Our next product is a chair you wear: an unpowered exoskeleton for people who stand all day, such as line assemblers, warehouse pickers and anglers. They put it on in the morning, walk about in it, and sit down wherever they happen to be. Nothing to charge, nothing to carry in the hands. I'm planning on 30,000 sets a year, and a set has to cost us no more than about $40 to make, with tooling spread over three years.

It has to take a wearer of 150 kg, and people don't sit down gently. Count on twice their weight as they drop, or on all of it landing on one side first. The lowest sit should be like a normal chair, no more than 510 mm from the floor to the middle of the seat. I want at least 120 mm between that and the highest perch, for people at workbenches. They change it by hand, without tools, and it mustn't let go while someone is on it. Keep the whole thing under 1.7 kg or nobody will wear it past lunch.

It goes on over the wearer's own work shoes; take a shoe 270 mm long and 95 mm wide as the reference. It should fit waists from 80 to 115 cm and thighs from 48 to 60 cm, over trousers. Expect rain, sweat and dust, and smooth shop floors where it mustn't skid.

The designer's answer:

## What a heavy person dropping onto it does

A 150 kg wearer weighs 1,472 N, so each side carries 736 N at rest. Sitting down at twice the weight, or on one side first, puts 1,472 N on one side. I take the load 178 mm behind the knee, just ahead of the pad's middle, so the knee must hold 1,472 N × 0.178 m = 262 N m. Sitting still, it is half of that. This moment decides most of the design.

## Two separate legs

One seat plate on a frame would share the load well, but it ties the thighs together and spoils walking. I use two legs, one behind each of the wearer's, joined only by a waist belt. Seated, the two rubber feet stand 212 mm apart and the wearer's shoes give two more points of support.

Both legs are identical, not mirrored. One set of moulds then makes 60,000 of each main piece a year, which serves the cost aim.

## Holding the knee without a lock

A lockable gas spring at a 40 mm lever would have to hold 262 / 0.04 = 6.6 kN. It would add weight, cost and a control. The wearer only needs the knee to stop at a chosen angle, so a plain stop does the job and leaves the joint free for walking.

A cross pin through the hub would give two angles, but inside the hub's 15 mm radius it would see more than 17 kN. Instead, a rocker stands in the sleeve 60 mm below the hinge. Tipped back, its shoulder meets the arm's heel at a lever of 38.8 mm: 131 / 0.0388 = 3.4 kN at rest. Tipped 14° forward, its nose meets a tooth in the arm and the seat stands 30° higher. Two sprung points click over ridges on the cheeks to hold either place. The load runs straight down the rocker into a round cradle, and its 4 mm pin, in a 4.8 mm bore, only keeps it there.

The hinge pin is 10 mm cold-headed steel. At its drilled end 50 mm² is left, and half of 5.4 kN gives 54 MPa in shear. The pin is 0.4 mm longer than the distance over the eyes, so its screw cannot clamp the cheeks.

## Seat height from a slide and an angle

The inner leg slides 60 mm, with three places 30 mm apart. At the strut's 15° lean that is worth 58 mm of height. The second angle adds about 82 mm at the pad's middle. Together they give 140 mm; the slide alone would miss the 120 mm asked for.

A sprung button comes out through one of three windows in the sleeve's back. It bears on about 7.4 × 2.5 mm of flat window edge: 736 N / 18.5 mm² = 40 MPa at rest. The back is flattened round the windows so that the button stands 3.4 mm proud in all three. Its spring gives about 4 N at rest and 12 N pressed. Separate pins end the slide just past the outer windows, so the leg can neither fall out nor be pushed too far.

## Aluminium below, nylon above

The inner leg is only 26 × 18 mm. Its lean puts 736 × sin 15° = 190 N across it, or 34 N m at the sleeve's mouth. I estimate up to 105 MPa in it with the wearer seated. Glass-filled nylon would be at its breaking stress, and would bend about eleven times as far (6 against 69 GPa). So the leg is a 6061-T6 extrusion, sawn, milled, drilled and anodised. Its web guides the button's tail, and its front chamber takes the plug that carries the shoe link.

The sleeve and the seat arm have cradle, ridges, ribs and a dished pad that would need much machining in metal. At 60,000 a year they are injection moulded in PA6-GF30, at half aluminium's density. The sleeve is moulded on a long core drawn from the top, so its bore opens by 0.5° a side; straight ribs inside limit the play to 0.35 mm at the leg's sides and front. At full length the overlap is 133 mm. The cheeks thicken to 6.9 mm at the hinge.

The arm is a channel, open below, with walls of about 4 mm. Ten diagonal ribs stiffen it against twist when someone sits off centre. The pad is part of the same moulding, about 181 × 118 mm, with a die-cut foam cushion stuck on.

## Following the shoe

A moulded link, 132 mm between pivots, ties each leg to a stretchy cover on the shoe. When the wearer stands, the link swings up behind the heel and lifts the rubber foot more than 100 mm off the floor. The cover is EPDM, compression moulded 84 mm wide inside, so a 95 mm shoe stretches it by 13%. The foot is natural rubber with a grooved sole.

Straps are loop-faced webbing closed by tabs of hook tape; those round waist and thighs have long tails for different girths. They position the device and carry no seat load.

## Bought parts, assembly and service

Buckle, strap rings, rivets, washers, hinge screws, spring pins and grooved pins are standard. There are no cables or hoses.

The plug snaps into the leg, then spring, button and spring pin go in. The sleeve slides over with the button pressed, and the grooved pin closes it in. The rocker drops into its cradle with its detents and is pinned, and a second pin goes in above the inner leg. Arm and hinge pin follow, then foot, link, shoe cover and straps. For service, two 4 mm hexagon keys open the knee, the foot pulls off, and the plug comes out when its latch is pressed through the leg's slot.

## Check against the brief

- **150 kg seated:** to be tested. I estimate 50 to 60 MPa in tension at the hinge eyes, about what moist PA6-GF30 bears for long.
- **Sitting down at twice the weight:** not met yet. Those stresses nearly double, to about the breaking stress of 100 to 110 MPa, and I estimate that the corners of the top window pass it in compression. Before release the sleeve must be reinforced at the hinge eyes and round the top window. That adds cost, and weight out of the 0.17 kg left. Samples must be proof-loaded and cycled before release.
- **Lowest seat 510 mm:** met, at about 462 mm.
- **120 mm of range:** met, with about 140 mm. On the high setting the pad slopes about 34°, so it is a perch.
- **Set by hand:** met; rocker and button work by thumb. The button takes about 12 N, the rocker's detents 2 × 12 N × tan 35° = 17 N plus friction.
- **Holds its setting under load:** not met yet for a hard drop, as the button rests on the overloaded top window when the slide is at its shortest. Once that is reinforced, to be tested, with the proof load.
- **Under 1.7 kg:** to be checked again with the stronger leg and sleeve. The pieces add up to about 1.53 kg, and the specification says so.
- **Walking:** to be tested. The knee swings freely through 80° on the low setting and 50° on the high one. In standing, the thigh strap sits lower on the thigh than I would like, because link and strut are short; if it slips or chafes in those tests, they must be lengthened.
- **Shoe of 270 × 95 mm:** to be tested for grip and comfort.
- **Girths:** estimated at 69 to 129 cm for the waist and 43 to 67 cm for the thigh; to be tested in fittings.
- **Rain, sweat and dust:** to be tested. Metal parts are anodised, plated, stainless or oiled.
- **Skidding:** to be tested on smooth floors.
- **30,000 sets a year:** not shown yet. Moulding, extrusion and die cutting suit it, but machine and assembly hours for 60,000 legs a year must be worked out from cycle times.
- **$40 a set:** not costed. Identical legs, moulded-in detail and standard fasteners serve it, but pieces, labour and tooling, spread over 3 × 30,000 = 90,000 sets, must be priced before release.

One danger must still be designed out: tipping over backward. On the low setting the pad's middle lies about 45 to 60 mm behind the rubber feet, so the wearer must lean forward to keep the weight between feet and shoes. Before release the feet must be set back by over 60 mm, and by as much more as tipping tests show is needed when someone leans back. That leans the strut at about 22° and takes the leg to about 105 × sin 22° / sin 15° × 2 = 304 MPa when someone drops onto the seat, past the 240 MPa or so where 6061-T6 yields, so leg and sleeve must be made stronger and the seat heights worked out again. None of these changes is in the model yet: it still has the sleeve without reinforcement at the hinge eyes and top window, the weaker leg, the feet not set back and the old seat heights. The seat also sinks by an estimated 14 mm under the heaviest wearer.

design.py (build123d, millimetres) builds the pieces and their assembly, and ends with product, the parts list, where each made piece names the folder of its shop programs. Part 1 of 2:

FILE: design.py
"""Wearable passive chair exoskeleton: two like legs on a waist belt, drawn seated. The wearer faces +x."""

import functools
import math

from build123d import *


# Stance. A leg's frame has its origin on the floor under the foot; the strut's frame leans forward in it.
STANCE = 212  # between the feet
LEAN = 15  # of the strut, forward
SPLAY = 2.5  # of each leg, inward
TOE_OUT = 1.3
DRAFT = 0.6  # of the mouldings
CORE_DRAFT = 0.5  # of deep cores
PLAY = 0.25  # a side, between parts that slide

# Stop pins, of angle stop and inner leg: a head, a knurl under it and a plain shank
PIN_D, PIN_PLAY, PIVOT_PLAY = 4, 0.1, 0.3  # the play in the cheeks, and in what turns on it
PIN_HOLE = PIN_D + PIN_PLAY
PIN_HEAD_D, PIN_HEAD_H = 6, 1.2
KNURL_D, KNURL_L = 4.15, 2.8  # its crests stand at 4.35; drawn plain at its mean diameter

# Semi-tubular rivets: shank, grip, head, bore of the hollow end, and that end rolled over
RIVET = (3, 6.2, (5.5, 0.9), 2.1, (4.5, 0.8))  # 3 x 8, in the heel band
KEEPER_RIVET = (RIVET[0], 8, *RIVET[2:])  # 3 x 10; its washer squeezes the keeper's three layers by a fifth
PIVOT_RIVET = (PIN_D, 17.6, (7, 1.2), 2.8, (6, 1))  # 4 x 20, the pivots of link and heel
RIVET_D, RIVET_GRIP = RIVET[:2]
PIVOT_GRIP, PIVOT_HOLE = PIVOT_RIVET[1], PIN_D + 0.2
FORK_HALF = PIVOT_GRIP / 2 - 0.05  # the rivet is set with play, so that the fork doesn't pinch the link

# Knee, in the strut's frame
KNEE = (24, 460)
KNEE_SWING = 80  # from the low seat to 21 short of straight, between pad and strut
KNEE_END = -40  # where the top of the sleeve's front wall lies, about the knee
KNEE_RAMP, KNEE_LAND = 25, 3.2  # that top is turned so far from the radius, so that the arm presses along the wall; its length
HINGE_D = 10
HINGE_BORE = 10.3
HINGE_HEAD_D, HINGE_HEAD_H = 13, 1.5
HINGE_SEAT, HINGE_BOSS = 18.6, 15.5  # low bosses make the eyes 6.9 long: their faces, from the middle; diameter
HINGE_THREAD, HINGE_TAPPED, HINGE_DRILLED = 6, 12.5, 15.5  # M6
HINGE_RELIEF_D, HINGE_RELIEF_L = 6.2, 2.5  # a counterbore takes the screw's neck, so that its head seats
HINGE_SCREW_L = 10  # its head is as large as the pin's
HINGE_NECK_D, HINGE_NECK_L = 5.3, 2  # the screw's plain shank, under its head
KEY_AF, KEY_DEPTH = 4, 3  # hexagon sockets of pin and screw
LEAD_IN = 0.5  # of the hinge's bores and the sleeve's mouth

# Inner leg, in the strut's frame: an aluminium profile with two chambers
LEG_BACK, LEG_FRONT, LEG_HALF, LEG_EDGE = -14.8, 11, 9, 1
LEG_FROM, LEG_TOP = 10.5, 310
LEG_WALL, LEG_BACK_WALL, LEG_FRONT_WALL = 2, 3.2, 2.2
LEG_WEB = (-1.9, -0.3)  # between the chambers; it guides the button's tail
CHAMBER_HALF, CHAMBER_FRONT, CHAMBER_R = LEG_HALF - LEG_WALL, LEG_FRONT - LEG_FRONT_WALL, 0.6
LEG_SLOT, LEG_SLOT_Z = (7, 19, 2.2), 41  # in its back, behind the link: width, length, corners; the plug snaps into it
LEG_NOTCH = 71  # the front wall is cut away for the plug, with a round end about this height
GROOVE_W, GROOVE_DEPTH = 4, 2.4  # for the end pin

# Leg plug, in the strut's frame: it closes the profile and carries the link's lugs
PLUG_END, PLUG_TOP, PLUG_PLAY, PLUG_RIB, PLUG_PAD = 7.5, 88, 0.1, 3, 8
PLUG_SPIGOT = (2.6, 9)  # behind the web: thickness, height
LATCH_W, LATCH_T, LATCH_L, LATCH_BARB = 4, 3, 20, 0.7  # it points down from a post, so that the link's pull spreads it into the slot
LATCH_ROOT_R, LATCH_RAMP, LATCH_HEEL = 0.8, 14, 2.5  # its root on the post; the lead-in above that; a heel under the barb, which stops on the leg's wall
LATCH_ROOM = 0.6  # past the barb, which sinks as it springs aside
LUG_R = 6.5

# Height adjustment
WINDOW_Z, WINDOW_PITCH, WINDOWS = 230, 30, 3
WINDOW_W, WINDOW_H, WINDOW_RIM = 13.2, 13.8, 1.3  # a chamfer on the rim lets the thumb in
TRAVEL = (WINDOWS - 1) * WINDOW_PITCH
OVER_LONG, OVER_SHORT = 0.6, 1.3  # travel past the outer windows: the button carries before an end stop does, and its lead still snaps in there
BUTTON_W, BUTTON_H, BUTTON_R = 12.4, 13.8, 2.5  # at its tail
BUTTON_FACE = -22.6
BUTTON_LEAD = (2.6, 1.2)  # a taper above and below its face: length, height
BUTTON_STROKE = 8.4
BUTTON_L = CHAMBER_FRONT - BUTTON_STROKE - BUTTON_FACE
BUTTON_BORE, BUTTON_FLOOR = 7.6, 8.6  # the spring sits on a step of its bore
FIN_W, FIN_H, FIN_L, FIN_GROOVE = 3, 2.8, 3.2, (4.4, 3.8)  # on its tail, behind the cross pin, in a groove of its own: width, height
BUTTON_PLAY = 0.1
BUTTON_PIN_D, BUTTON_PIN_L, BUTTON_PIN_GAP = 2.5, 18, 0.3  # ISO 8752, 2.8 to 2.9 across when free; it grips in both walls of the leg
BUTTON_PIN_WALL, BUTTON_PIN_CHAMFER, BUTTON_PIN_SLOT = 0.5, 0.5, 0.3
BUTTON_PIN = (BUTTON_FACE + BUTTON_L - FIN_L - BUTTON_PIN_D / 2, WINDOW_Z + BUTTON_H / 2 + BUTTON_PIN_GAP + BUTTON_PIN_D / 2)
BUTTON_SPRING = {"wire": 0.7, "outer": 6.8, "active_coils": 10, "free_length": 27, "fitted_length": round(BUTTON_L + BUTTON_STROKE - BUTTON_FLOOR, 2)}
END_PIN_Z, END_PIN_D, END_PIN_L, END_PIN_HEAD = 184, 3, 6, (5.2, 1.8)  # ISO 8746; it only keeps the leg from dropping out
END_PIN_RIDGES, END_PIN_TIP = 3.2, 0.9
END_PIN_SEAT, END_PIN_BOSS = -18.8, 6  # a low boss lengthens its seat
GROOVE_SPARE = 2  # left under the end pin when the leg is pushed home, so that it never gets the wearer's weight
GROOVE_L = OVER_LONG + TRAVEL + OVER_SHORT + GROOVE_SPARE + END_PIN_D
GROOVE_Z = END_PIN_Z + END_PIN_D / 2 + OVER_LONG - GROOVE_L / 2
LEG_STOP_Z = LEG_TOP + TRAVEL + OVER_SHORT + PIN_D / 2  # a second stop pin, through both walls of the sleeve: the leg's top butts on it

# Sleeve, in the strut's frame
MOUTH = 177
SLEEVE_BACK, SLEEVE_HALF = -18.4, 12.8  # at the mouth
SLEEVE_TAPER, SLEEVE_RAKE = 0.73, 1.1  # it widens upward, and its axis leans back
SLEEVE_FRONT, FLARE_FROM, FLARE_R, FRONT_LEAN = 14.6, 225, 1200, 8  # its front: at the mouth, then an arc, then straight
SLEEVE_CORNER, CHEEK_EDGE = 3, 1.2
SHOULDER = (-17, 394)  # the rim, where the round back ends and the cheeks rise
CHEEK = [(14.3, 477.6, 7), (40, 470.6, 15)]  # corners, with their radii
CHEEK_SWELL = (418, 450, 1.1)  # the cheeks swell smoothly between these heights, by so much, to 5.7 at the eyes
GUIDE_W, GUIDE_X, GUIDE_TOP = 2, 3, 380  # straight ribs in the bore
BACK_GUIDE, BACK_GUIDE_W = LEG_BACK - PLAY - 0.3, 5  # its top and the sleeve's rim are the ledge that the stop rests on
FLAT_X, FLAT_TO, FLAT_RAMP = -19.2, 305, 7  # the back is flat round the windows, so that all three are equally shallow
CHEEK_LEAD = (471.5, 14)  # the cheeks open out above this height, at this angle
RECESS_FROM, RECESS_WALL, RECESS_RIB, CRADLE_WALL = 272, 3.4, 3.8, 4.3  # cores out the front, under the cradle
CRADLE_RELIEF, CRADLE_SLOPE = 0.3, 4  # the cradle's middle is hollowed so deep and fades out at this angle, so that the stop's foot bears next to the cheeks

# Angle stop, about its pin
STOP = (18.5, 400)  # in the strut's frame
STOP_FOOT_R, STOP_SWING = 7, 14
STOP_HALF, COLUMN_HALF, NOSE_HALF = 11, 8.7, 6.5  # the cheeks guide the shoulder, and their ridges the column
STOP_WEB, STOP_BACK, STOP_BACK_R, COLUMN_H = 2.6, -40.3, 2.5, 30
STOP_POCKETS = [  # behind and before the strut that runs from nose and shoulder to the foot
    [(-37, -2.7, 2), (-25, -2.7, 3), (-6.6, 0.2, 1.2), (-27.2, 24, 20), (-37, 40.5, 0.8)],
    [(-0.6, 6.4, 1), (3.4, 5.6, 1), (1.6, 16.8, 1), (-8.2, 17, 1)]]
STOP_SLOTS = [((-33.8, 42), (-25.4, 31.1)), ((-22.6, 26.6), (-6, 5.2)), ((-18, 29.8), (-11.2, 19.2))]  # they part that strut into ribs along the load, and end under the bearing faces
STOP_SLOT_W = 2
NOSE_LEAD, NOSE_ROOT = 0.7, 3  # chamfers that lead the nose between the arm's walls; the radius between nose and shoulder
CROWN_FRONT, CROWN_REAR = 1, 5  # shoulder and nose fall away rearward by these angles, so that the arm bears on their middle as it tips under load
SHOULDER_CROWN_R, NOSE_CROWN_R = 160, 120  # between those two slopes
STOP_BASE, STOP_TOE = -33, 1.2  # its flat base rests on the sleeve's rim and back guide as far as here, and flares so far behind its back
STOP_SKIRT = -14  # it hangs into the sleeve before that guide, and closes the gap when tipped
STOP_PIN_L, STOP_PIN_SEAT, STOP_PIN_BORE = 30, 15, 4.8  # the bore is wide, so that the cradle carries and the pin doesn't
HIGH_SEAT = 30  # the arm stands so much higher on the nose

# Detent: two pointed pins with one spring between them snap over a peaked ridge on each cheek
DETENT_R, DETENT_FLANK = 23, 35  # from the stop's pin; slope of points and ridges
DETENT_D, DETENT_L, DETENT_TIP_R, DETENT_PLAY = 7, 8.6, 0.8, 0.15
DETENT_BORE, DETENT_FLOOR = 4.9, 3.4  # for the spring; from the tip
RIDGE_H, RIDGE_R, RIDGE_TOP, RIDGE_RAMP = 2.3, 0.5, 427, 25

# Seat arm, about the knee; x runs along the pad
PAD_PITCH = 4  # nose down
ARM_HALF, ARM_WALL, ARM_EDGE, BELLY_EDGE = 11.4, 3.7, 2, 1  # it runs greased between the cheeks, with 0.3 of play a side
BLEND_R = 8  # between arm and pad
BLEND_END = -97  # where it runs out past the pad's nose, and rounds the corner there
BLEND_GROOVE = (10.2, 4.6, 2.2, -253, -106.5)  # under cushion and keeper, keeps the wall even: y, width, depth, from, to
ARM_TOP = [(-108, 66.8), (-93, 64.8), (-78.6, 60.5), (-60, 53.3), (-35, 41.5), (-17, 30.5), (-8.5, 22.4), (-1, 16.8), (7.5, 12.5)]
ARM_RAMP = (-149, -140)  # here the top rises out of the pad's trough, so that it runs over the neck without a step
ARM_BELLY = [(-256, 62.2), (-246, 57), (-230, 53.5), (-208, 51), (-184, 48), (-158, 44), (-135, 39), (-114, 32), (-95, 23.3), (-77, 11.5), (-62, -2.4), (-50.4, -14.6)]
ARM_CEILING = [(-108, 62.5), (-93.9, 60.8), (-79.8, 57.2), (-61.4, 50.3), (-36.6, 38.6), (-19.2, 28)]
HEEL_FROM, HEEL_L, HEEL_SLOPE = (-40.4, -25.5), 16.5, 22  # the face that bears on the stop's shoulder, square to the line to the stop's foot
HEEL_WALL = 3.8
HUB_R, HUB_CAM_R, HUB_TUBE_R = 12, 15, 9.3  # a tube round the hinge pin ties the walls together
LAND_FROM, LAND_L, LAND_HOOK = (-29.4, -19.9), 10, 3  # the land that bears on the stop's nose; it is undercut by this angle, so that the load draws the nose in
TOOTH_BACK, TOOTH_RIB, TOOTH_POINT, TOOTH_TIP_R = -33, 3.2, 72, 0.6  # a cross wall meets the land in a tooth of this angle, which swings past the nose
LAND_T, WELL_R, GUSSET_T = 4, 1.4, 2.8  # the land is the end of a floor that runs from that wall to the tube; the radius above it; a gusset backs its middle
RIB_T, RIB_ANGLE, RIB_PITCH, RIBS, RIBS_END = 1.8, 52, 17, 10, -46  # diagonal ribs zigzag from wall to wall, against torsion; the first stays above the stop's nose
RIB_NODE_R, RIB_R = 3, 1  # where two ribs meet, and where a rib meets a wall
CHANNEL_END = -254
PAD_R, PAD_T, PAD_TOP, PAD_EDGE = 78, 4.2, 66, 1.2  # a trough
PAD_OUTLINE = [(-282, 0), (-280, 27), (-266, 46), (-238, 55), (-190, 59), (-145, 55), (-122, 43), (-107, 24), (-101, 0)]  # one half
HIP, HIP_BAR_D, HIP_NOTCH = (-279, 66.5), 5.2, -272  # the bar that the hanging strap goes round
CUSHION_T, CUSHION_X, CUSHION_W, CUSHION_CORNERS = 4, (-268, -118), 104, (30, 36)  # in the flat
CUSHION_NOTCH, CUSHION_NOTCH_R = 24, 3  # round the keeper's tail

# Foot, in the strut's frame: z, back, front, half width, front corners
FOOT_ROWS = [(-7, -19.3, 17.5, 13.6, 9), (7.5, -18.9, 15, 12.9, 7), (10, -17.8, 13.8, 11.7, 5), (17, -17.2, 13.1, 11.1, 4), (18.5, -16.3, 12.2, 10.3, 3)]
FOOT_GRIP, FOOT_TOOTH = 0.4, 1  # a side; a tooth hooks over the plug's flange
SOLE_Z, TREAD_PITCH, TREAD_DEPTH = 0.5, 7, 1

# Shoe link, about its pin; heel clip, about its own
LINK_AT = (15, 44)  # in the strut's frame
LINK_L, LINK_H, LINK_HALF, LINK_WALL = 132, 24, 5, 2.5
LINK_RISE, LINK_UP, LINK_DOWN = 12, 45, 80
HEEL_UP, HEEL_DOWN = 70, 30  # the link's swing about the heel: it stands up behind the shoe when the wearer rises
LINK_RIBS, LINK_RIB = (28, 57.5), 1.2
LINK_NECK, LINK_SHOULDER = 11, 0.6  # its root is a tongue, so long and so much thinner a side
LINK_STEP = (109.5, 1.3)  # its top steps down toward the nose
LINK_SLOT = (61.5, 119.5, 9)  # in its left side: from, to, width
CLIP_FACE, CLIP_T, CLIP_TOP, CLIP_BOTTOM = 7, 3, 4, -13
CLIP_EYE_R, CLIP_WING = 5, 18
RIVET_WASHER = (3.2, 9, 0.8)  # ISO 7093, under the head; it squeezes the heel band by a fifth
RIVET_Y, RIVET_Z = 13, -6

# Shoe cover, from the back of its heel band and the floor. It grips by stretch, so it is drawn as moulded, a tenth shorter and narrower than on the shoe
COVER_T, COVER_HALF, COVER_HEEL_R, COVER_WAIST = 3, 45, 22, 72
BAND_H, BAND_PAD_H, BAND_END, CORD_H = 9, 13, 32, 4
COVER_SOLE = 2.2
ARCH_FROM, ARCH_TO, ARCH_SLOPE = 96, 114, 12  # the sole begins with a low ramp under the shoe's arch
TOE_X, TOE_W, TOE_H, TOE_RISE = 192, 4, 56, 32
SOLE_HOLES = [(132, 24), (164, 26)]  # x, length

# Straps: loop-faced nylon webbing, each closed by a tab of hook tape that is sewn under its end
BELT_W, BELT_T = 38, 1.5
THIGH_W, THIGH_T, THIGH_TILT = 25, 1.2, 24
KEEPER_W, KEEPER_TIP, KEEPER_R = 20, -64.5, 2  # the loop on the pad's nose that holds the thigh strap
KEEPER_RIVETS = [RIBS_END - k * RIB_PITCH for k in (4, 5)]  # each in the middle of a pocket between the ribs
KEEPER_EDGE, KEEPER_HEM_R = 6.5, 1.8  # from a rivet to the tail's edge; of the hem that is folded over its cut end and bar-tacked
SHOE_STRAP_W, SHOE_STRAP_T, SHOE_STRAP_X = 15, 1, 105  # the fixing strap over the instep
LAYER = 0.05  # between two layers that are sewn or hooked together
HOOK_T, TAB_L, TAB_LAP = 1, 80, 15  # the hook tabs: thickness, length, and the lap that is bar-tacked
HANG_TAB, THIGH_TAB, SHOE_TAB = 185.5, 183, 20  # where they meet their straps' arcs
BELT_TAB = 31  # it begins so far before the belt's side arc
HANG_TOP = (-118, 739)  # of the hanging straps, in the leg's frame
HANG_ARC = (97, 574, 230)  # over the seat: centre, radius
BELT_CORNER, BELT_SIDE, BELT_FRONT = (6, 91.5, 6), (72, 34, 78), (105, 47, 60)  # arcs of its left half: centre, radius
THIGH_ARC = (13, 61, 61)  # of its right half: centre, radius
INSTEP_ARC = (0, 65, 35)  # of the shoe strap
RING_ANGLE, RING_WIRE, RING_GAP = 13, 3, 11  # where it lies on that arc; its bars
BUCKLE_W, BUCKLE_H, BUCKLE_L, BUCKLE_SOCKET = 43.5, 8.5, 63, 41  # side-release buckle for 38 mm webbing
BUCKLE_SLOT, BUCKLE_BAR, BUCKLE_WALL, BUCKLE_RING, BUCKLE_LOOP = 4, 4, 1.5, 7.5, 4.25


def tan(angle):
    return math.tan(math.radians(angle))


def polar(radius, angle, centre=(0, 0)):
    return (centre[0] + radius * math.cos(math.radians(angle)), centre[1] + radius * math.sin(math.radians(angle)))


def turned(point, angle, origin=(0, 0)):
    """A point of a side view, turned counterclockwise, then moved to origin."""
    return polar(math.hypot(*point), math.degrees(math.atan2(point[1], point[0])) + angle, origin)


def from_to(a, b):
    return (b[0] - a[0], b[1] - a[1])


def crossing(a, heading_a, b, heading_b):
    """Where two lines of a side view meet."""
    return polar(turned(from_to(a, b), -heading_b)[1] / math.sin(math.radians(heading_a - heading_b)), heading_a, a)


def at(point, y=0):
    """A point of a side view, in space."""
    return (point[0], y, point[1])


def tangents(arcs):
    """The straights that join arcs (x, y, radius; counterclockwise if positive, 0 for a point): start, end and heading of each."""
    out = []
    for (x0, y0, r0), (x1, y1, r1) in zip(arcs, arcs[1:]):
        heading = math.degrees(math.atan2(y1 - y0, x1 - x0) - math.asin((r1 - r0) / math.hypot(x1 - x0, y1 - y0)))
        out.append((polar(r0, heading - 90, (x0, y0)), polar(r1, heading - 90, (x1, y1)), heading))
    return out


def wrap(before, after, radius):
    """The angle through which an arc turns from one heading to the next."""
    return (after - before) % 360 if radius > 0 else -((before - after) % 360)


def round_arcs(arcs):
    """The closed outline that runs round these arcs and points."""
    lines = tangents([*arcs, arcs[0]])
    with BuildSketch() as outline:
        with BuildLine():
            for (x, y, r), (_, came, before), (start, end, after) in zip(arcs, lines[-1:] + lines, lines):
                if r:
                    ThreePointArc(came, polar(r, before - 90 + wrap(before, after, r) / 2, (x, y)), start)
                Line(start, end)
        make_face()
    return outline.sketch


def rounded(corners):
    """A polygon; a corner with a third number has that radius."""
    with BuildSketch() as outline:
        with BuildLine():
            Polyline([c[:2] for c in corners], close=True)
        make_face()
        for x, y, r in (c for c in corners if len(c) == 3):
            fillet(outline.vertices().sort_by_distance((x, y, 0))[0], r)
    return outline.sketch


def d_section(back, front, half, draft=0.0, corner=0.0):
    """Round behind and flat in front; the sides close in toward the back by draft."""
    lean = math.radians(draft)
    r = (half * math.cos(lean) - (front - back) * math.sin(lean)) / (1 - math.sin(lean))
    corners = [(front - corner, side * (half - corner), corner) for side in (-1, 1)]
    return round_arcs([*corners, (back + r, 0, r)])


def taper_box(x0, x1, half, z0, z1):
    """A core that stands on z0 and narrows upward by the draft."""
    with BuildPart() as core:
        with BuildSketch(Plane.XY.offset(z0)):
            with Locations(((x0 + x1) / 2, 0)):
                RectangleRounded(x1 - x0, 2 * half, 1)
        extrude(amount=z1 - z0, taper=CORE_DRAFT)
    return core.part


def cross_pin(point, d, length=60):
    """A cylinder across the leg, at a point of a side view."""
    return Solid.make_cylinder(d / 2, length, Plane(at(point, -length / 2), z_dir=(0, 1, 0)))


# Places that follow from the sizes
ARM_TO_STRUT = LEAN - PAD_PITCH
KNEE_IN_LEG = turned(KNEE, -LEAN)
HIP_IN_LEG = turned(HIP, -PAD_PITCH, KNEE_IN_LEG)
LINK_IN_LEG = turned(LINK_AT, -LEAN)
HEEL_IN_LEG = polar(LINK_L, LINK_RISE, LINK_IN_LEG)
LINK_TO_STRUT = 90 - LEAN - LINK_RISE
STOP_PINS = (STOP, (GUIDE_X, LEG_STOP_Z))
HEEL = (HEEL_FROM, polar(HEEL_L, HEEL_SLOPE, HEEL_FROM))
PERCH = turned(from_to(KNEE, STOP), HIGH_SEAT - ARM_TO_STRUT)  # the stop's pin, as the arm sees it from the high seat
REACH = from_to(PERCH, LAND_FROM)
LAND_SLOPE = math.degrees(math.atan2(REACH[1], REACH[0]) - LAND_L / 2 / math.hypot(*REACH)) + LAND_HOOK - 90
NOSE = turned(REACH, ARM_TO_STRUT - HIGH_SEAT + STOP_SWING)  # the rear end of the nose's land, in the stop's frame
NOSE_SLOPE = LAND_SLOPE + ARM_TO_STRUT - HIGH_SEAT + STOP_SWING
HUB_SHOULDER = KNEE_END + KNEE_SWING - ARM_TO_STRUT  # meets the sleeve's front wall just short of straight
HUB_TIP = polar(KNEE_LAND, HUB_SHOULDER + KNEE_RAMP, polar(HUB_R, HUB_SHOULDER))
DETENT_AT = polar(DETENT_R, 90 + STOP_SWING / 2)  # in the stop's frame; the ridges stand straight above its pin
DETENT = turned(DETENT_AT, 0, STOP)
BAND_Z = HEEL_IN_LEG[1] + RIVET_Z
KEEPER_SEAT = ARM_TOP[0][1]
KEEPER_FOLD = (KEEPER_TIP, KEEPER_SEAT + THIGH_T / 2 + KEEPER_R)
THIGH_ROOT = turned((-THIGH_W / 2, KEEPER_R - THIGH_T - LAYER), -THIGH_TILT, KEEPER_FOLD)
SLOPE_TOP = (BAND_END, BAND_Z - BAND_H / 2)
SLOPE_FOOT = (ARCH_FROM, COVER_SOLE + (ARCH_TO - ARCH_FROM) * tan(ARCH_SLOPE))


def bore_half(z):
    return LEG_HALF + PLAY + (z - MOUTH) * tan(CORE_DRAFT)


def bore_front(z):
    return LEG_FRONT + PLAY + (z - MOUTH) * tan(CORE_DRAFT)


def blunting(radius):
    """What a radius takes off the point of a detent pin or a ridge."""
    return radius / math.cos(math.radians(DETENT_FLANK)) - radius


DETENT_Y = bore_half(DETENT[1]) - RIDGE_H - DETENT_AT[0] * tan(DETENT_FLANK) - blunting(DETENT_TIP_R)  # a pin's tip, as it rests on the ridge's flank
DETENT_LIFT = 1.9
DETENT_SPRING = {"wire": 0.6, "outer": 4.6, "active_coils": 10, "free_length": 18, "fitted_length": round(2 * (DETENT_Y - DETENT_FLOOR), 2)}  # slack until the cheeks close the pins


def leg_section():
    with BuildSketch() as section:
        add(d_section(LEG_BACK, LEG_FRONT, LEG_HALF, corner=LEG_EDGE))
        add(d_section(LEG_BACK + LEG_BACK_WALL, LEG_WEB[0], CHAMBER_HALF, corner=CHAMBER_R), mode=Mode.SUBTRACT)
        with Locations(((LEG_WEB[1] + CHAMBER_FRONT) / 2, 0)):
            RectangleRounded(CHAMBER_FRONT - LEG_WEB[1], 2 * CHAMBER_HALF, CHAMBER_R, mode=Mode.SUBTRACT)
    return section.sketch


@functools.cache
def make_inner_leg():
    with BuildPart() as leg:
        with BuildSketch(Plane.XY.offset(LEG_FROM)):
            add(leg_section())
        extrude(amount=LEG_TOP - LEG_FROM)
        with BuildSketch(Plane.YZ.offset(LEG_BACK)):  # the button's way through back and web, and the groove for its fin
            with Locations((0, WINDOW_Z)):
                RectangleRounded(BUTTON_W + 2 * BUTTON_PLAY, BUTTON_H + 2 * BUTTON_PLAY, BUTTON_R)
            with Locations((0, WINDOW_Z + BUTTON_H / 2)):
                SlotOverall(2 * FIN_GROOVE[1], FIN_GROOVE[0], rotation=90)
        extrude(amount=LEG_WEB[1] + CHAMBER_R - LEG_BACK, mode=Mode.SUBTRACT)
        with BuildSketch(Plane.YZ.offset(LEG_BACK)):  # the end pin's groove
            with Locations((0, GROOVE_Z)):
                SlotOverall(GROOVE_L, GROOVE_W, rotation=90)
        extrude(amount=GROOVE_DEPTH, mode=Mode.SUBTRACT)
        with BuildSketch(Plane.YZ.offset(LEG_BACK)):
            with Locations((0, LEG_SLOT_Z)):
                RectangleRounded(*LEG_SLOT)
        extrude(amount=LEG_BACK_WALL + 2, mode=Mode.SUBTRACT)
        with BuildSketch(Plane.YZ.offset(LEG_FRONT)):
            SlotCenterToCenter(2 * LEG_NOTCH, 2 * CHAMBER_HALF, rotation=90)
        extrude(amount=-LEG_FRONT_WALL - 1, mode=Mode.SUBTRACT)
        add(cross_pin(BUTTON_PIN, BUTTON_PIN_D), mode=Mode.SUBTRACT)
    return leg.part


@functools.cache
def plug_channel():
    """The pockets between the plug's cross ribs. The link's swing ends on flats of the ribs below and above its pivot."""
    ends = (LINK_TO_STRUT + LINK_DOWN, LINK_TO_STRUT - LINK_UP)
    low, high = [LINK_AT[1] + side * LINK_H / 2 / math.sin(math.radians(end)) - (LINK_AT[0] - LEG_FRONT) / tan(end) for side, end in zip((-1, 1), ends)]
    ribs = [(PLUG_END, LEG_FROM + 1), (low - 0.4, low - 0.4 + PLUG_RIB), (high + 0.4 - PLUG_RIB, high + 0.4), (PLUG_TOP - PLUG_RIB, PLUG_TOP)]
    floor, front = LINK_AT[0] - LINK_H / 2 - PLAY, LINK_AT[0] + LUG_R + 1
    lean = (front - floor) * tan(DRAFT)
    with BuildPart() as channel:
        with BuildSketch():
            half = LINK_HALF + PLAY - 0.05
            Polygon((floor, -half), (front, -half - lean), (front, half + lean), (floor, half), align=None)
        extrude(amount=PLUG_TOP)
        with BuildSketch(Plane.XZ):
            for (_, z0), (z1, _) in zip(ribs, ribs[1:]):
                Polygon((front, z0 - lean / 2), (front, z1 + lean / 2), (floor, z1 - lean / 2), (floor, z0 + lean / 2), align=None)
            with Locations(LINK_AT):
                for end in ends:
                    Rectangle(2 * LINK_H, LINK_H, rotation=90 - end, align=(Align.MIN, Align.CENTER))
        extrude(amount=LEG_HALF, both=True, mode=Mode.INTERSECT)
        with BuildSketch(Plane.YZ.offset(floor)):  # pads that guide the link's tongue
            with Locations((half, LINK_AT[1]), (-half, LINK_AT[1])):
                Rectangle(2 * LINK_SHOULDER, PLUG_PAD)
        extrude(amount=front - floor, taper=DRAFT, mode=Mode.SUBTRACT)
    return channel.part


@functools.cache
def make_leg_plug():
    """A channel that fills the leg's front chamber, on a flange that keeps the sawn end off the rubber foot."""
    half, back, front = CHAMBER_HALF - PLUG_PLAY, LEG_WEB[1] + PLUG_PLAY, CHAMBER_FRONT - PLUG_PLAY
    latch = LEG_BACK + LEG_BACK_WALL + 0.4
    barb = LEG_SLOT_Z - LEG_SLOT[1] / 2 + LATCH_ROOM
    with BuildPart() as flange:
        with BuildSketch(Plane.XZ):
            Polygon((LEG_BACK - 1, PLUG_END), (LEG_FRONT, PLUG_END), (LEG_FRONT, LEG_FROM), (LEG_BACK - 1, LEG_FROM), align=None)
        extrude(amount=LEG_HALF + 1, both=True, taper=DRAFT)
        with BuildSketch():
            add(d_section(LEG_BACK, LEG_FRONT + 0.1, LEG_HALF, corner=LEG_EDGE))
        extrude(amount=LEG_NOTCH, mode=Mode.INTERSECT)
    with BuildPart() as lugs:
        with BuildSketch(Plane.XZ):
            root = LEG_FRONT + PLUG_PLAY
            add(round_arcs([(root, LINK_AT[1] - 15, 0), (*LINK_AT, LUG_R), (root, LINK_AT[1] + 11, 0)]))
        extrude(amount=FORK_HALF, both=True, taper=DRAFT)
        with BuildSketch(Plane.XZ):
            Polygon((front, LINK_AT[1] - 14), (root + 0.5, LINK_AT[1] - 14), (root + 0.5, LINK_AT[1] + 10), (front, LINK_AT[1] + 10), align=None)
        extrude(amount=half, both=True, taper=DRAFT)
    with BuildPart() as plug:
        with BuildSketch(Plane.XZ):
            Polygon((back, LEG_FROM - 1), (LEG_FRONT, LEG_FROM - 1), (LEG_FRONT, LEG_NOTCH), (front, LEG_NOTCH), (front, PLUG_TOP - 2), (front - 0.7, PLUG_TOP), (back + 0.7, PLUG_TOP), (back, PLUG_TOP - 2), align=None)
            with Locations((LEG_WEB[0] - PLUG_PLAY, LEG_FROM - 1)):
                Rectangle(PLUG_SPIGOT[0], PLUG_SPIGOT[1] + 1, align=(Align.MAX, Align.MIN))
        extrude(amount=half, both=True, taper=DRAFT)
        corners = [(x, side * CHAMBER_HALF) for x in (*LEG_WEB, CHAMBER_FRONT) for side in (-1, 1)]
        for spots, z in ((corners[:4], LEG_FROM - 1), (corners[4:], LEG_NOTCH)):  # chamfers clear the corners of the chambers
            with BuildSketch(Plane.XY.offset(z)):
                with Locations(*spots):
                    RegularPolygon(CHAMBER_R + 0.2, 4)
            extrude(amount=PLUG_TOP, mode=Mode.SUBTRACT)
        with BuildSketch(Plane.XZ):  # the post rises from the spigot along the web, and the latch hangs from its top
            tip, web = latch - 0.4 - LATCH_BARB, LEG_WEB[0] - PLUG_PLAY
            post, top, heel = web - PLUG_SPIGOT[0], barb + LATCH_L + LATCH_RAMP, barb - LATCH_HEEL
            add(round_arcs([(post, LEG_FROM, 0), (web, LEG_FROM, 0), (web, top - 2, 0), (web - 0.7, top, 0), (post, top, 0), (post - 2 * LATCH_ROOT_R - LATCH_T, barb + LATCH_L, 0),
                            (tip, barb + 0.8, 0), (tip, barb, 0), (latch, barb, 0), (latch, heel, 0), (tip + LATCH_T, heel, 0), (tip + LATCH_T, barb, 0), (post - LATCH_ROOT_R, barb + LATCH_L, -LATCH_ROOT_R)]))
        extrude(amount=LATCH_W / 2, both=True, taper=DRAFT)
        add(flange.part)
        add(lugs.part)
        add(plug_channel(), mode=Mode.SUBTRACT)
        add(cross_pin(LINK_AT, PIVOT_HOLE), mode=Mode.SUBTRACT)
    return plug.part


def raked_tube(back, half, taper, swell=None):
    """A D-section, open-ended toward the front, that has these sizes at the mouth and widens upward. swell: as for the cheeks."""
    below, above = 10, 330
    low, high = half - below * tan(taper), half + above * tan(taper)
    axis = Plane((back + half, 0, MOUTH), x_dir=at(polar(1, SLEEVE_RAKE)), z_dir=at(polar(1, 90 + SLEEVE_RAKE)))
    section = Plane(axis.origin, x_dir=axis.y_dir, z_dir=axis.x_dir)
    with BuildPart() as tube:
        with BuildSketch(section):
            Polygon((0, -below), (low, -below), (high, above), (0, above), align=None)
        revolve(axis=Axis(axis.origin, axis.z_dir), revolution_arc=180)
        with BuildSketch(section):
            with BuildLine():
                if swell:
                    start, end, gain = swell[0] - MOUTH, swell[1] - MOUTH, swell[2]
                    foot = Line((low, -below), (half + start * tan(taper), start))
                    head = Line((half + gain + end * tan(taper), end), (high + gain, above))
                    Spline(foot @ 1, head @ 0, tangents=(foot % 1, head % 0))
                else:
                    head = Line((low, -below), (high, above))
                Line(head @ 1, (0, above))
                Line((0, -below), (low, -below))
                mirror(about=Plane.YZ)
            make_face()
        extrude(amount=70)
    return tube.part


def behind_flat(x):
    """In a side view, what lies behind the flat of the sleeve's back and its ramp."""
    return [(x, MOUTH + 5), (x, FLAT_TO), (x - 12, FLAT_TO + 12 / tan(FLAT_RAMP)), (x - 12, MOUTH + 5)]


def detent_ridge(side):
    """It follows the cheek's draft up from the cradle, and ends in a ramp that leads the detent pin on."""
    foot, base = STOP[1] - 10, (RIDGE_H + 0.5) / tan(DETENT_FLANK)
    with BuildPart() as ridge:
        with BuildSketch(Plane((STOP[0], side * bore_half(foot), foot), x_dir=(1, 0, 0), z_dir=(0, side * tan(CORE_DRAFT), 1))):
            add(rounded([(-side * base, side * 0.5), (0, -side * RIDGE_H, RIDGE_R), (side * base, side * 0.5)]))
        extrude(amount=KNEE[1] - foot)
        split(bisect_by=Plane((0, side * (bore_half(RIDGE_TOP) - RIDGE_H), RIDGE_TOP), z_dir=(0, side, -tan(RIDGE_RAMP))))
    return ridge.part


@functools.cache
def sleeve_core():
    """The sleeve's bore, with the stop's cradle; it is drawn out upward."""
    top, low = 500, MOUTH - 5
    lip = (bore_front(STOP[1] - 5), STOP[1] - math.sqrt((STOP_FOOT_R + 0.05) ** 2 - (STOP[0] - bore_front(STOP[1] - 5)) ** 2))
    wall_foot = polar(STOP_FOOT_R + 0.05, -FRONT_LEAN, STOP)
    wall_end, beyond = [polar(length, KNEE_END + KNEE_RAMP, polar(HUB_R, KNEE_END, KNEE)) for length in (0.7, 12)]
    wall_top = (wall_foot[0] + (wall_end[1] - 4 - wall_foot[1]) * tan(FRONT_LEAN), wall_end[1] - 4)
    with BuildPart() as core:
        add(raked_tube(LEG_BACK - PLAY, LEG_HALF + PLAY, CORE_DRAFT))
        with BuildSketch(Plane.XZ):
            with BuildLine():
                Polyline(wall_foot, wall_top, wall_end, beyond, (45, top), (-40, top), (-40, low), (bore_front(low), low), lip)
                ThreePointArc(lip, polar(STOP_FOOT_R + 0.05, -90, STOP), wall_foot)
            make_face()
        extrude(amount=20, both=True, mode=Mode.INTERSECT)
        with BuildSketch(Plane.XZ):  # the cradle's relief runs out upward on the front wall
            relief = STOP_FOOT_R + CRADLE_RELIEF
            add(round_arcs([(*STOP, relief), (STOP[0], STOP[1] + relief, relief + 0.2)]))
        extrude(amount=NOSE_HALF, both=True, taper=CRADLE_SLOPE)
        with BuildSketch(Plane.XY.offset(MOUTH + 5)):  # guides at the sides and in front
            with Locations((GUIDE_X, LEG_HALF + PLAY + 2.1), (GUIDE_X, -LEG_HALF - PLAY - 2.1)):
                Rectangle(GUIDE_W, 4)
            with Locations((LEG_FRONT + PLAY + 2.1, 6.8), (LEG_FRONT + PLAY + 2.1, -6.8)):
                Rectangle(4, GUIDE_W)
        extrude(amount=GUIDE_TOP - MOUTH - 5, mode=Mode.SUBTRACT)
        with BuildSketch(Plane.XY.offset(MOUTH + 5)):  # the guide behind
            with Locations((BACK_GUIDE - 6, 0)):
                Rectangle(12, BACK_GUIDE_W)
        extrude(amount=SHOULDER[1] - MOUTH - 5, mode=Mode.SUBTRACT)
        with BuildSketch(Plane.XZ):  # the wall keeps its thickness behind the flat
            Polygon(*behind_flat(BACK_GUIDE), align=None)
        extrude(amount=20, both=True, mode=Mode.SUBTRACT)
        add([detent_ridge(side) for side in (-1, 1)], mode=Mode.SUBTRACT)
        with BuildSketch(Plane.YZ):  # the cheeks' lead-in
            z, flare = CHEEK_LEAD[0] - 1, 10 * tan(CHEEK_LEAD[1])
            y = bore_half(z) - tan(CHEEK_LEAD[1])
            Polygon((-y, z), (y, z), (y + flare, z + 10), (y + flare, top), (-y - flare, top), (-y - flare, z + 10), align=None)
        extrude(amount=45)
    return core.part


@functools.cache
def make_sleeve():
    cradle = STOP_FOOT_R + CRADLE_WALL
    with BuildPart() as recess:
        with BuildSketch(Plane((bore_front(RECESS_FROM) + RECESS_WALL, 0, RECESS_FROM), x_dir=(0, 1, 0), z_dir=(1, 0, -tan(CORE_DRAFT)))):
            high = STOP[1] - RECESS_FROM
            add(rounded([(RECESS_RIB / 2, 0, 2), (bore_half(RECESS_FROM), 0, 2), (bore_half(STOP[1]) - 0.2, high), (RECESS_RIB / 2, high)]))
            mirror(about=Plane.YZ)
        extrude(amount=20, taper=-1.2)
        with BuildSketch(Plane.XZ):
            add(round_arcs([(10, STOP[1] - cradle - 0.2, 0), (*STOP, cradle), (STOP[0] + 20, STOP[1] + 10, 0), (10, STOP[1] + 10, 0)]))
        extrude(amount=20, both=True, mode=Mode.SUBTRACT)
    with BuildPart() as sleeve:
        add(raked_tube(SLEEVE_BACK, SLEEVE_HALF, SLEEVE_TAPER, CHEEK_SWELL))
        with BuildSketch(Plane.XZ.offset(-20)):
            with BuildLine():
                foot = PolarLine((SLEEVE_FRONT, MOUTH), FLARE_FROM - MOUTH, 90 - DRAFT)
                flare = JernArc(foot @ 1, foot % 1, FLARE_R, DRAFT - FRONT_LEAN)
                head = PolarLine(flare @ 1, 110, 90 - FRONT_LEAN)
                Polyline(head @ 1, (-40, (head @ 1).Y), (-40, MOUTH), foot @ 0)
            make_face()
        extrude(amount=40, mode=Mode.INTERSECT)
        fillet([e for e in sleeve.edges() if e.length > 40 and e.center().X > 12 and e.bounding_box().size.Z > 40], SLEEVE_CORNER)
        fillet(sleeve.edges().group_by(Axis.Z)[0], 0.8)
        with BuildSketch(Plane.XZ):
            add(rounded([(-40, 0), (CHEEK[1][0], 0), CHEEK[1], CHEEK[0], (*SHOULDER, 3), (-40, SHOULDER[1])]))
        extrude(amount=20, both=True, mode=Mode.INTERSECT)
        fillet([e for e in sleeve.edges() if e.bounding_box().min.Z > SHOULDER[1] - 0.1 and e.bounding_box().max.X < STOP[0] + 4 and (abs(e.center().Y) > SLEEVE_HALF or e.center().X < SHOULDER[0] - 2)], CHEEK_EDGE)
        add(sleeve_core(), mode=Mode.SUBTRACT)
        add(recess.part, mode=Mode.SUBTRACT)
        with BuildSketch(Plane.XZ):
            Polygon(*behind_flat(FLAT_X), align=None)
        extrude(amount=20, both=True, mode=Mode.SUBTRACT)
        for x, depth, taper in ((BACK_GUIDE + 3, -10, -DRAFT), (FLAT_X + WINDOW_RIM + 0.1, -WINDOW_RIM - 1, -45)):  # windows, and their rims
            with BuildSketch(Plane.YZ.offset(x)):
                with Locations(*[(0, WINDOW_Z + k * WINDOW_PITCH) for k in range(WINDOWS)]):
                    RectangleRounded(WINDOW_W - 0.1, WINDOW_H - 0.1, BUTTON_R)
            extrude(amount=depth, taper=taper, mode=Mode.SUBTRACT)
        with BuildSketch(Plane.XY.offset(MOUTH + 2)):  # the mouth's lead-in
            add(d_section(LEG_BACK - 0.1, LEG_FRONT + 0.1, LEG_HALF + 0.1, corner=0.2))
        extrude(amount=-3, taper=-math.degrees(math.atan((LEAD_IN + PLAY - 0.1) / 2)), mode=Mode.SUBTRACT)
        with Locations(Plane((END_PIN_SEAT, 0, END_PIN_Z), z_dir=(-1, 0, 0))):
            Cone(END_PIN_BOSS / 2 + 1, END_PIN_BOSS / 2, 1.5, align=(Align.CENTER, Align.CENTER, Align.MAX))
            Cylinder(END_PIN_D / 2, 2 * END_PIN_L, mode=Mode.SUBTRACT)
        with Locations(*[Plane(at(KNEE, side * HINGE_SEAT), z_dir=(0, side, 0)) for side in (-1, 1)]):
            Cone(HINGE_BOSS / 2 + 1, HINGE_BOSS / 2, 2, align=(Align.CENTER, Align.CENTER, Align.MAX))
        add([cross_pin(KNEE, HINGE_BORE), *(cross_pin(spot, PIN_HOLE) for spot in STOP_PINS)], mode=Mode.SUBTRACT)
        with Locations(*[Plane(at(spot, STOP_PIN_SEAT), z_dir=(0, 1, 0)) for spot in STOP_PINS]):
            Cylinder(PIN_HEAD_D / 2 + 0.2, 2, align=(Align.CENTER, Align.CENTER, Align.MIN), mode=Mode.SUBTRACT)
    return sleeve.part


@functools.cache
def make_angle_stop():
    """A rocker. Tipped back, its shoulder takes the arm's heel; tipped forward, the land on its nose takes the arm's tooth. Both loads run straight to its foot."""
    knee, base = from_to(STOP, KNEE), SHOULDER[1] - STOP[1]
    front, slope = turned(HEEL[1], ARM_TO_STRUT, knee), HEEL_SLOPE + ARM_TO_STRUT + CROWN_FRONT
    crest = polar(-HEEL_L / 2, slope, front)
    rear = polar(-HEEL_L / 2 - 1.5, HEEL_SLOPE + ARM_TO_STRUT + CROWN_REAR, crest)
    face = polar(COLUMN_H, 90 - FRONT_LEAN + STOP_SWING, polar(STOP_FOOT_R, STOP_SWING - FRONT_LEAN))  # it meets the front wall when tipped
    tip = polar(LAND_L + 0.3, NOSE_SLOPE, NOSE)
    nose_crest = polar(-LAND_L / 2, NOSE_SLOPE + CROWN_FRONT, tip)
    nose_rear = crossing(nose_crest, NOSE_SLOPE + CROWN_REAR, (STOP_BACK, 0), 90)
    root = crossing(tip, NOSE_SLOPE - LAND_HOOK + 90, front, slope)
    skirt = polar(-STOP_BASE, 180 + math.degrees(math.asin(STOP_SKIRT / STOP_BASE)))
    with BuildPart() as stop:
        with BuildSketch(Plane.XZ):  # the narrow part: nose, back, base and skirt
            add(rounded([(*root, NOSE_ROOT), (*tip, 0.6), (*nose_crest, NOSE_CROWN_R), nose_rear, (STOP_BACK, base + 8), (STOP_BACK - STOP_TOE, base), (STOP_BASE, base), skirt, (skirt[0] + 3, skirt[1]),
                         (STOP_BASE + STOP_WEB + 1, base, 1), (-24, base), (-5, -2.2), (-2, 3), (-11, 24), polar(-0.5, slope, front)]))
        extrude(amount=NOSE_HALF, both=True, taper=DRAFT)
        fillet([e for e in stop.edges() if e.bounding_box().max.X < STOP_BACK + 0.2 and e.length > 7 and abs(e.center().Y) > NOSE_HALF - 0.1], STOP_BACK_R)
        with BuildSketch(Plane(at(nose_crest), x_dir=(0, 1, 0), z_dir=at(polar(1, NOSE_SLOPE + CROWN_FRONT)))):
            with Locations((NOSE_HALF, 0), (-NOSE_HALF, 0)):
                Polygon((NOSE_LEAD, 0), (0, 2 * NOSE_LEAD), (-NOSE_LEAD, 0), (0, -2 * NOSE_LEAD), align=None)
        extrude(amount=LAND_L + 3, both=True, mode=Mode.SUBTRACT)
        with BuildSketch(Plane.XZ):  # foot and column
            add(round_arcs([(0, 0, STOP_FOOT_R), (*face, 0), (-4.6, face[1] - 0.6, 0), (-9.2, 26.4, 0), (*polar(-0.5, slope, front), 0), (-28, 26.5, 0), (-7.2, 1.6, 0)]))
        extrude(amount=COLUMN_HALF, both=True, taper=DRAFT)
        with BuildSketch(Plane.XZ):  # the shoulder, behind the cheeks' ridges
            add(rounded([(-5.6, 8.7), (-9.6, 23.6), front, (*crest, SHOULDER_CROWN_R), rear, (-10, 3)]))
        extrude(amount=STOP_HALF, both=True, taper=DRAFT)
        for side in (-1, 1):  # pockets down to the web, and the bores for pin and detent
            with BuildSketch(Plane.XZ.offset(side * STOP_WEB / 2)):
                for pocket in STOP_POCKETS:
                    add(rounded(pocket))
                for slot in STOP_SLOTS:
                    add(round_arcs([(*end, STOP_SLOT_W / 2) for end in slot]))
            extrude(amount=side * STOP_HALF, taper=-1, mode=Mode.SUBTRACT)
            with BuildSketch(Plane.XZ):
                Circle(STOP_PIN_BORE / 2)
                with Locations(DETENT_AT):
                    Circle((DETENT_D + DETENT_PLAY) / 2)
            extrude(amount=side * (STOP_HALF + 1), taper=-CORE_DRAFT, mode=Mode.SUBTRACT)
    return stop.part

@functools.cache
def make_detent_pin():
    """Its tip is at z = 0, and points up."""
    r, apex = DETENT_D / 2, blunting(DETENT_TIP_R)
    with BuildPart() as pin:
        with BuildSketch(Plane.XZ):
            shoulder = apex - r * tan(DETENT_FLANK)
            add(rounded([(0, apex, DETENT_TIP_R), (-r, shoulder), (-r, -DETENT_L), (r, -DETENT_L), (r, shoulder)]))
            split(bisect_by=Plane.YZ)
        revolve(axis=Axis.Z)
        with BuildSketch(Plane.XY.offset(-DETENT_FLOOR)):
            Circle(DETENT_BORE / 2)
        extrude(amount=-DETENT_L, taper=-DRAFT, mode=Mode.SUBTRACT)
    return pin.part


@functools.cache
def make_height_button():
    """Its face is at x = 0. The fin on its tail lies behind the cross pin."""
    lead, drop = BUTTON_LEAD
    with BuildPart() as button:
        with BuildSketch(Plane.YZ.offset(BUTTON_L)):
            RectangleRounded(BUTTON_W, BUTTON_H, BUTTON_R)
        extrude(amount=-BUTTON_L - 1, taper=CORE_DRAFT)
        with BuildSketch():  # its face is as round as the leg's back
            add(d_section(0, BUTTON_L, LEG_HALF))
        extrude(amount=BUTTON_H, both=True, mode=Mode.INTERSECT)
        fillet([e for e in button.edges() if e.bounding_box().max.X < 3], 1)
        for side in (-1, 1):
            split(bisect_by=Plane((lead, 0, side * (BUTTON_H / 2 - BUTTON_L * tan(CORE_DRAFT))), z_dir=(drop, 0, -side * lead)))
        with BuildSketch(Plane.YZ.offset(BUTTON_L)):
            with Locations((0, BUTTON_H / 2)):
                RectangleRounded(FIN_W, 2 * FIN_H, 0.8)
        extrude(amount=-FIN_L, taper=CORE_DRAFT)
        for bore, floor in ((BUTTON_BORE, BUTTON_FLOOR), (BUTTON_BORE - 2.6, 3)):
            with BuildSketch(Plane.YZ.offset(BUTTON_L)):
                Circle(bore / 2)
            extrude(amount=floor - BUTTON_L, taper=DRAFT, mode=Mode.SUBTRACT)
    return button.part


def pad_outline():
    with BuildSketch() as outline:
        with BuildLine():
            Spline(PAD_OUTLINE + [(x, -y) for x, y in PAD_OUTLINE[-2:0:-1]], periodic=True)
        make_face()
    return outline.sketch


def arm_half(z):
    return ARM_HALF + z * tan(CORE_DRAFT)


def arm_curve(points):
    """Level at the pad; it runs on to the hub without a notch."""
    return Spline(points, tangents=((1, 0), polar(1, -25)), tangent_scalars=(1, 1))


def arm_stock():
    """The slab that the arm is cut from: its sides close in downward by the draft."""
    with BuildPart() as slab:
        with BuildSketch(Plane.YZ.offset(-300)):
            Polygon((-arm_half(-40), -40), (arm_half(-40), -40), (arm_half(80), 80), (-arm_half(80), 80), align=None)
        extrude(amount=330)
    return slab.part


def arm_blend():
    """The cove on both sides between the arm and the underside of the pad."""
    axis, under = PAD_TOP + PAD_R, PAD_R + PAD_T
    y = arm_half(PAD_TOP - PAD_T - BLEND_R) + BLEND_R - 0.1
    z = axis - math.sqrt((under + BLEND_R - 0.1) ** 2 - y**2)
    with BuildPart() as blend:
        with BuildSketch(Plane.YZ.offset(-300)):
            Polygon((-y + 2, z), (y - 2, z), (y - 2, PAD_TOP + 2), (-y + 2, PAD_TOP + 2), align=None)
            with Locations((y, z), (-y, z)):
                Circle(BLEND_R, mode=Mode.SUBTRACT)
            with Locations((0, axis)):
                Circle(PAD_R + 0.6, mode=Mode.SUBTRACT)
        extrude(amount=210)
        with BuildSketch(Plane.XZ):
            with BuildLine():
                belly = Spline([(x, z + 1.5) for x, z in ARM_BELLY[:7]])
                Polyline(belly @ 1, (BLEND_END, z - 2), (BLEND_END, PAD_TOP - 1.6), (BLEND_END - 12, PAD_TOP + 2), (ARM_BELLY[0][0], PAD_TOP + 2), belly @ 0)
            make_face()
        extrude(amount=30, both=True, mode=Mode.INTERSECT)
        with BuildSketch():
            with Locations((BLEND_END - 0.5, y), (BLEND_END - 0.5, -y)):
                Circle(BLEND_R + 0.1)
        extrude(amount=PAD_TOP + 2, mode=Mode.SUBTRACT)
    return blend.part


@functools.cache
def hub_well():
    """One wide core from above: down the cross wall, along the floor and round the tube"""
    wall, front = TOOTH_BACK + TOOTH_RIB, HUB_CAM_R + 3
    bottom = crossing((wall + WELL_R, 0), 90, polar(LAND_T + WELL_R, LAND_SLOPE + 90, LAND_FROM), LAND_SLOPE)
    low = bottom[1] - WELL_R - 0.5
    with BuildPart() as well:
        with BuildSketch(Plane.XY.offset(low)):
            with Locations((wall + 0.1, 0)):
                RectangleRounded(front - wall, 2 * (arm_half(low) - HEEL_WALL), 1.8, align=(Align.MIN, Align.CENTER))
        extrude(amount=PAD_TOP, taper=-CORE_DRAFT)
        with BuildSketch(Plane.XZ):
            add(round_arcs([(wall - 5, PAD_TOP, 0), (*bottom, WELL_R), (0, 0, -HUB_TUBE_R), (HUB_TUBE_R, -1, 0), (HUB_CAM_R, -1, 0), (HUB_CAM_R, PAD_TOP, 0)]))
        extrude(amount=20, both=True, mode=Mode.INTERSECT)
        with BuildSketch(Plane.XY.offset(HUB_TUBE_R - 1)):  # the gusset
            Rectangle(-TOOTH_BACK, GUSSET_T, align=(Align.MAX, Align.CENTER))
        extrude(amount=low - HUB_TUBE_R, taper=-CORE_DRAFT, mode=Mode.SUBTRACT)
    return well.part


def hub_pocket():
    """One wide core from below: the room for the stop's nose under the land, and on round the tube."""
    mouth, back, high = HEEL_FROM[1] - 2, polar(LAND_L, LAND_SLOPE + TOOTH_POINT, LAND_FROM), polar(3.4 * LAND_L, LAND_SLOPE, LAND_FROM)
    with BuildPart() as pocket:
        add(taper_box(HEEL_FROM[0], HUB_CAM_R + 3, arm_half(mouth) - HEEL_WALL, mouth, PAD_TOP))
        with BuildSketch(Plane.XZ) as side_view:
            add(rounded([(back[0], mouth), (HUB_CAM_R, mouth), (HUB_CAM_R, 0), (0, 0), high, (*LAND_FROM, TOOTH_TIP_R), back]))
            Circle(HUB_TUBE_R, mode=Mode.SUBTRACT)
            fillet(side_view.vertices().filter_by_position(Axis.X, -HUB_R, 0)[0], WELL_R)
        extrude(amount=20, both=True, mode=Mode.INTERSECT)
    return pocket.part


def rib_pockets():
    """The channel under the arm, from its rear end to the cross wall, divided by the diagonal ribs."""
    slope = tan(RIB_ANGLE)
    apex = (RIB_PITCH - RIB_T / math.sin(math.radians(RIB_ANGLE))) / 2 * slope
    heel = HEEL_FROM[1] - 2
    with BuildPart() as pockets:
        add(taper_box(RIBS_END - RIB_PITCH + 2, RIBS_END + 2, arm_half(heel) - HEEL_WALL, heel, 0))  # the nose's room
        for k in range(RIBS + 1):
            x, side = RIBS_END - k * RIB_PITCH, -((-1) ** k)
            mouth, wall = (heel, HEEL_WALL) if k < 2 else (min(z for spot, z in ARM_BELLY if spot < x + RIB_PITCH + 10) - 2, ARM_WALL)
            half = arm_half(mouth) - wall
            rear, front = [[(x + way * (apex + half) / slope, -half, RIB_R)] for way in (-1, 1)]
            point = (x, apex, RIB_NODE_R)
            if k == 0:
                x += 2 * heel * tan(CORE_DRAFT) * slope  # the first rib begins higher, and is spared so much draft
                point, rear = (x - (apex - half) / slope, half, RIB_NODE_R), [(x - (apex + half) / slope, -half, RIB_R)]
                front = [(TOOTH_BACK, -half, 2), (TOOTH_BACK, half, 2)]
            if k == RIBS:
                point, rear = (x + (apex - half) / slope, half, RIB_NODE_R), [(CHANNEL_END, half, 2), (CHANNEL_END, -half, 2)]
            with BuildSketch(Plane.XY.offset(mouth)):
                add(rounded([(along, side * across, r) for along, across, r in (point, *rear, *front)][::side]))
            extrude(amount=PAD_TOP - mouth, taper=CORE_DRAFT)
        with BuildSketch(Plane.XZ):
            with BuildLine():
                Spline(ARM_CEILING, tangents=((1, 0), polar(1, -38)))
                Polyline(ARM_CEILING[-1], (ARM_CEILING[-1][0], -40), (-270, -40), (-270, PAD_TOP - PAD_T), (ARM_RAMP[0], PAD_TOP - PAD_T), (ARM_RAMP[1], ARM_CEILING[0][1]), ARM_CEILING[0])
            make_face()
        extrude(amount=20, both=True, mode=Mode.INTERSECT)
    return pockets.part


@functools.cache
def make_seat_arm():
    with BuildPart() as beam:
        add(arm_stock())
        with BuildSketch(Plane.XZ.offset(-20)):
            with BuildLine():
                arm_curve(ARM_TOP)
                Polyline(ARM_TOP[-1], (-12, -8), (-30, -8), HEEL[0])
                Spline(*ARM_BELLY, HEEL[0])
                Polyline(ARM_BELLY[0], (ARM_BELLY[0][0], ARM_TOP[0][1]), ARM_TOP[0])
            make_face()
        extrude(amount=40, mode=Mode.INTERSECT)
        fillet([e for e in beam.edges() if 100 < e.length < 200], ARM_EDGE)
        fillet([e for e in beam.edges() if e.length > 200], BELLY_EDGE)
        with BuildSketch(Plane.XZ):  # behind the ramp its top lies within the pad
            low, high = PAD_TOP - 0.3, KEEPER_SEAT + 0.1
            Polygon((-300, low), (ARM_RAMP[0], low), (ARM_RAMP[1], high), (-300, high), align=None)
        extrude(amount=20, both=True, mode=Mode.SUBTRACT)
    with BuildPart() as hub:
        add(arm_stock())
        with BuildSketch(Plane.XZ):
            with BuildLine():
                ThreePointArc(polar(HUB_CAM_R, 130), polar(HUB_CAM_R, 80), HUB_TIP)
                Line(HUB_TIP, polar(HUB_R, HUB_SHOULDER))
                ThreePointArc(polar(HUB_R, HUB_SHOULDER), polar(HUB_R, -20), polar(HUB_R, -55))
                Polyline(polar(HUB_R, -55), polar(HUB_CAM_R, -95), HEEL[1], HEEL[0], (-36, 5), polar(HUB_CAM_R, 130))
            make_face()
        extrude(amount=20, both=True, mode=Mode.INTERSECT)
    with BuildPart() as pad:
        with BuildSketch(Plane.YZ.offset(-300)):
            with Locations((0, PAD_TOP + PAD_R)):
                Circle(PAD_R + PAD_T)
                Circle(PAD_R, mode=Mode.SUBTRACT)
        extrude(amount=210)
        with BuildSketch():
            add(pad_outline())
        extrude(amount=PAD_TOP + PAD_R / 2, mode=Mode.INTERSECT)
        fillet([e for e in pad.edges() if e.geom_type != GeomType.LINE and e.length > 50], PAD_EDGE)
        with BuildSketch():  # the notch for the hanging strap
            with Locations((HIP_NOTCH - 10, 0)):
                RectangleRounded(20, BELT_W + 2, 1)
        extrude(amount=PAD_TOP + 20, mode=Mode.SUBTRACT)
        add(cross_pin(HIP, HIP_BAR_D, BELT_W + 6))
    with BuildPart() as arm:
        add(beam.part)
        add(hub.part)
        add(pad.part)
        add(arm_blend())
        y, width, depth, x0, x1 = BLEND_GROOVE
        with BuildSketch(Plane.XY.offset(PAD_TOP + y**2 / (2 * PAD_R) - depth)):
            with Locations(((x0 + x1) / 2, y), ((x0 + x1) / 2, -y)):
                SlotOverall(x1 - x0, width)
        extrude(amount=2 * depth, taper=-20, mode=Mode.SUBTRACT)
        for core in (rib_pockets(), hub_pocket(), hub_well(), cross_pin((0, 0), HINGE_BORE)):
            add(core, mode=Mode.SUBTRACT)
        with Locations(*[Plane((0, side * (ARM_HALF - LEAD_IN), 0), z_dir=(0, side, 0)) for side in (-1, 1)]):
            Cone(HINGE_BORE / 2, HINGE_BORE / 2 + 1, 1, align=(Align.CENTER, Align.CENTER, Align.MIN), mode=Mode.SUBTRACT)
        with Locations(*[(x, 0, KEEPER_SEAT) for x in KEEPER_RIVETS]):
            Cylinder(RIVET_D / 2 + 0.1, 2 * RIVET_GRIP, mode=Mode.SUBTRACT)
    return arm.part


def cushion_corners():
    """The cushion in the flat: across the pad, along it, and each corner's radius."""
    half, (back, front), (back_r, front_r) = CUSHION_W / 2, CUSHION_X, CUSHION_CORNERS
    right = [(half, back, back_r), (half, front, front_r), (CUSHION_NOTCH / 2, front, CUSHION_NOTCH_R), (CUSHION_NOTCH / 2, ARM_RAMP[0] + 2, CUSHION_NOTCH_R)]
    return right + [(-y, x, r) for y, x, r in right[::-1]]


@functools.cache
def make_cushion():
    """The flat outline, laid into the trough."""
    middle = PAD_R - CUSHION_T / 2
    flat = rounded(cushion_corners()).face().outer_wire()
    with BuildPart() as seat:
        with BuildSketch(Plane.YZ.offset(-300)):
            with Locations((0, PAD_TOP + PAD_R)):
                Circle(PAD_R)
        extrude(amount=210)
        with BuildSketch():
            with BuildLine():
                for edge in flat.edges():
                    Spline([(p.Y, PAD_R * math.sin(p.X / middle)) for p in (edge @ (k / 8) for k in range(9))])
            make_face()
        extrude(amount=PAD_TOP + PAD_R / 2, mode=Mode.INTERSECT)
    with BuildPart() as cushion:
        thicken(seat.faces().sort_by(Axis.Z)[0], amount=-CUSHION_T)
    return cushion.part


def floor_plane(height):
    """A plane parallel to the floor, in the strut's frame."""
    return Plane((0, 0, 0), x_dir=at(polar(1, LEAN)), z_dir=at(polar(1, 90 + LEAN))).offset(height)


@functools.cache
def make_foot():
    with BuildPart() as foot:
        for z, back, front, half, corner in FOOT_ROWS:
            with BuildSketch(Plane.XY.offset(z)):
                add(d_section(back, front, half, corner=corner))
        loft(ruled=True)
        split(bisect_by=floor_plane(SOLE_Z))
        fillet(foot.faces().sort_by(Axis.Z)[0].edges(), 1.2)
        with BuildSketch(floor_plane(SOLE_Z)):  # tread
            with GridLocations(TREAD_PITCH, 0, 3, 1):
                SlotOverall(18, 2, rotation=90)
        extrude(amount=TREAD_DEPTH, taper=20, mode=Mode.SUBTRACT)
        with BuildSketch(Plane.XY.offset(PLUG_END + 0.2)):
            add(d_section(LEG_BACK + FOOT_GRIP, LEG_FRONT - FOOT_GRIP, LEG_HALF - FOOT_GRIP, DRAFT, 1))
        extrude(amount=20, mode=Mode.SUBTRACT)
        with BuildSketch(Plane.XZ):
            ledge = LEG_FROM + 1.2
            Polygon((LEG_FRONT - FOOT_TOOTH, ledge), (LEG_FRONT, ledge), (LEG_FRONT, ledge + 4), (LEG_FRONT - FOOT_TOOTH, ledge + 1), align=None)
        extrude(amount=LINK_HALF - 0.5, both=True)
    return foot.part


@functools.cache
def link_pockets():
    top, ceiling = LINK_H / 2, LINK_H / 2 - LINK_WALL
    ends = [-ceiling - LINK_RIB / 2, *LINK_RIBS, LINK_L + 4]
    with BuildPart() as pockets:
        for x0, x1 in zip(ends, ends[1:]):
            add(taper_box(x0 + LINK_RIB / 2, x1 - LINK_RIB / 2, LINK_HALF - LINK_WALL + 0.1, -top - 1, top))
        with BuildSketch(Plane.XZ):
            add(round_arcs([(0, 0, ceiling), (ends[0], -20, 0), (LINK_L + 5, -20, 0), (LINK_L + 5, 1, 0), (LINK_L - 1, 6, 0), (LINK_L - 6, ceiling - LINK_STEP[1], 0),
                            (LINK_STEP[0], ceiling - LINK_STEP[1], 0), (LINK_STEP[0] - 5, ceiling, 0)]))
        extrude(amount=LINK_HALF, both=True, mode=Mode.INTERSECT)
    return pockets.part
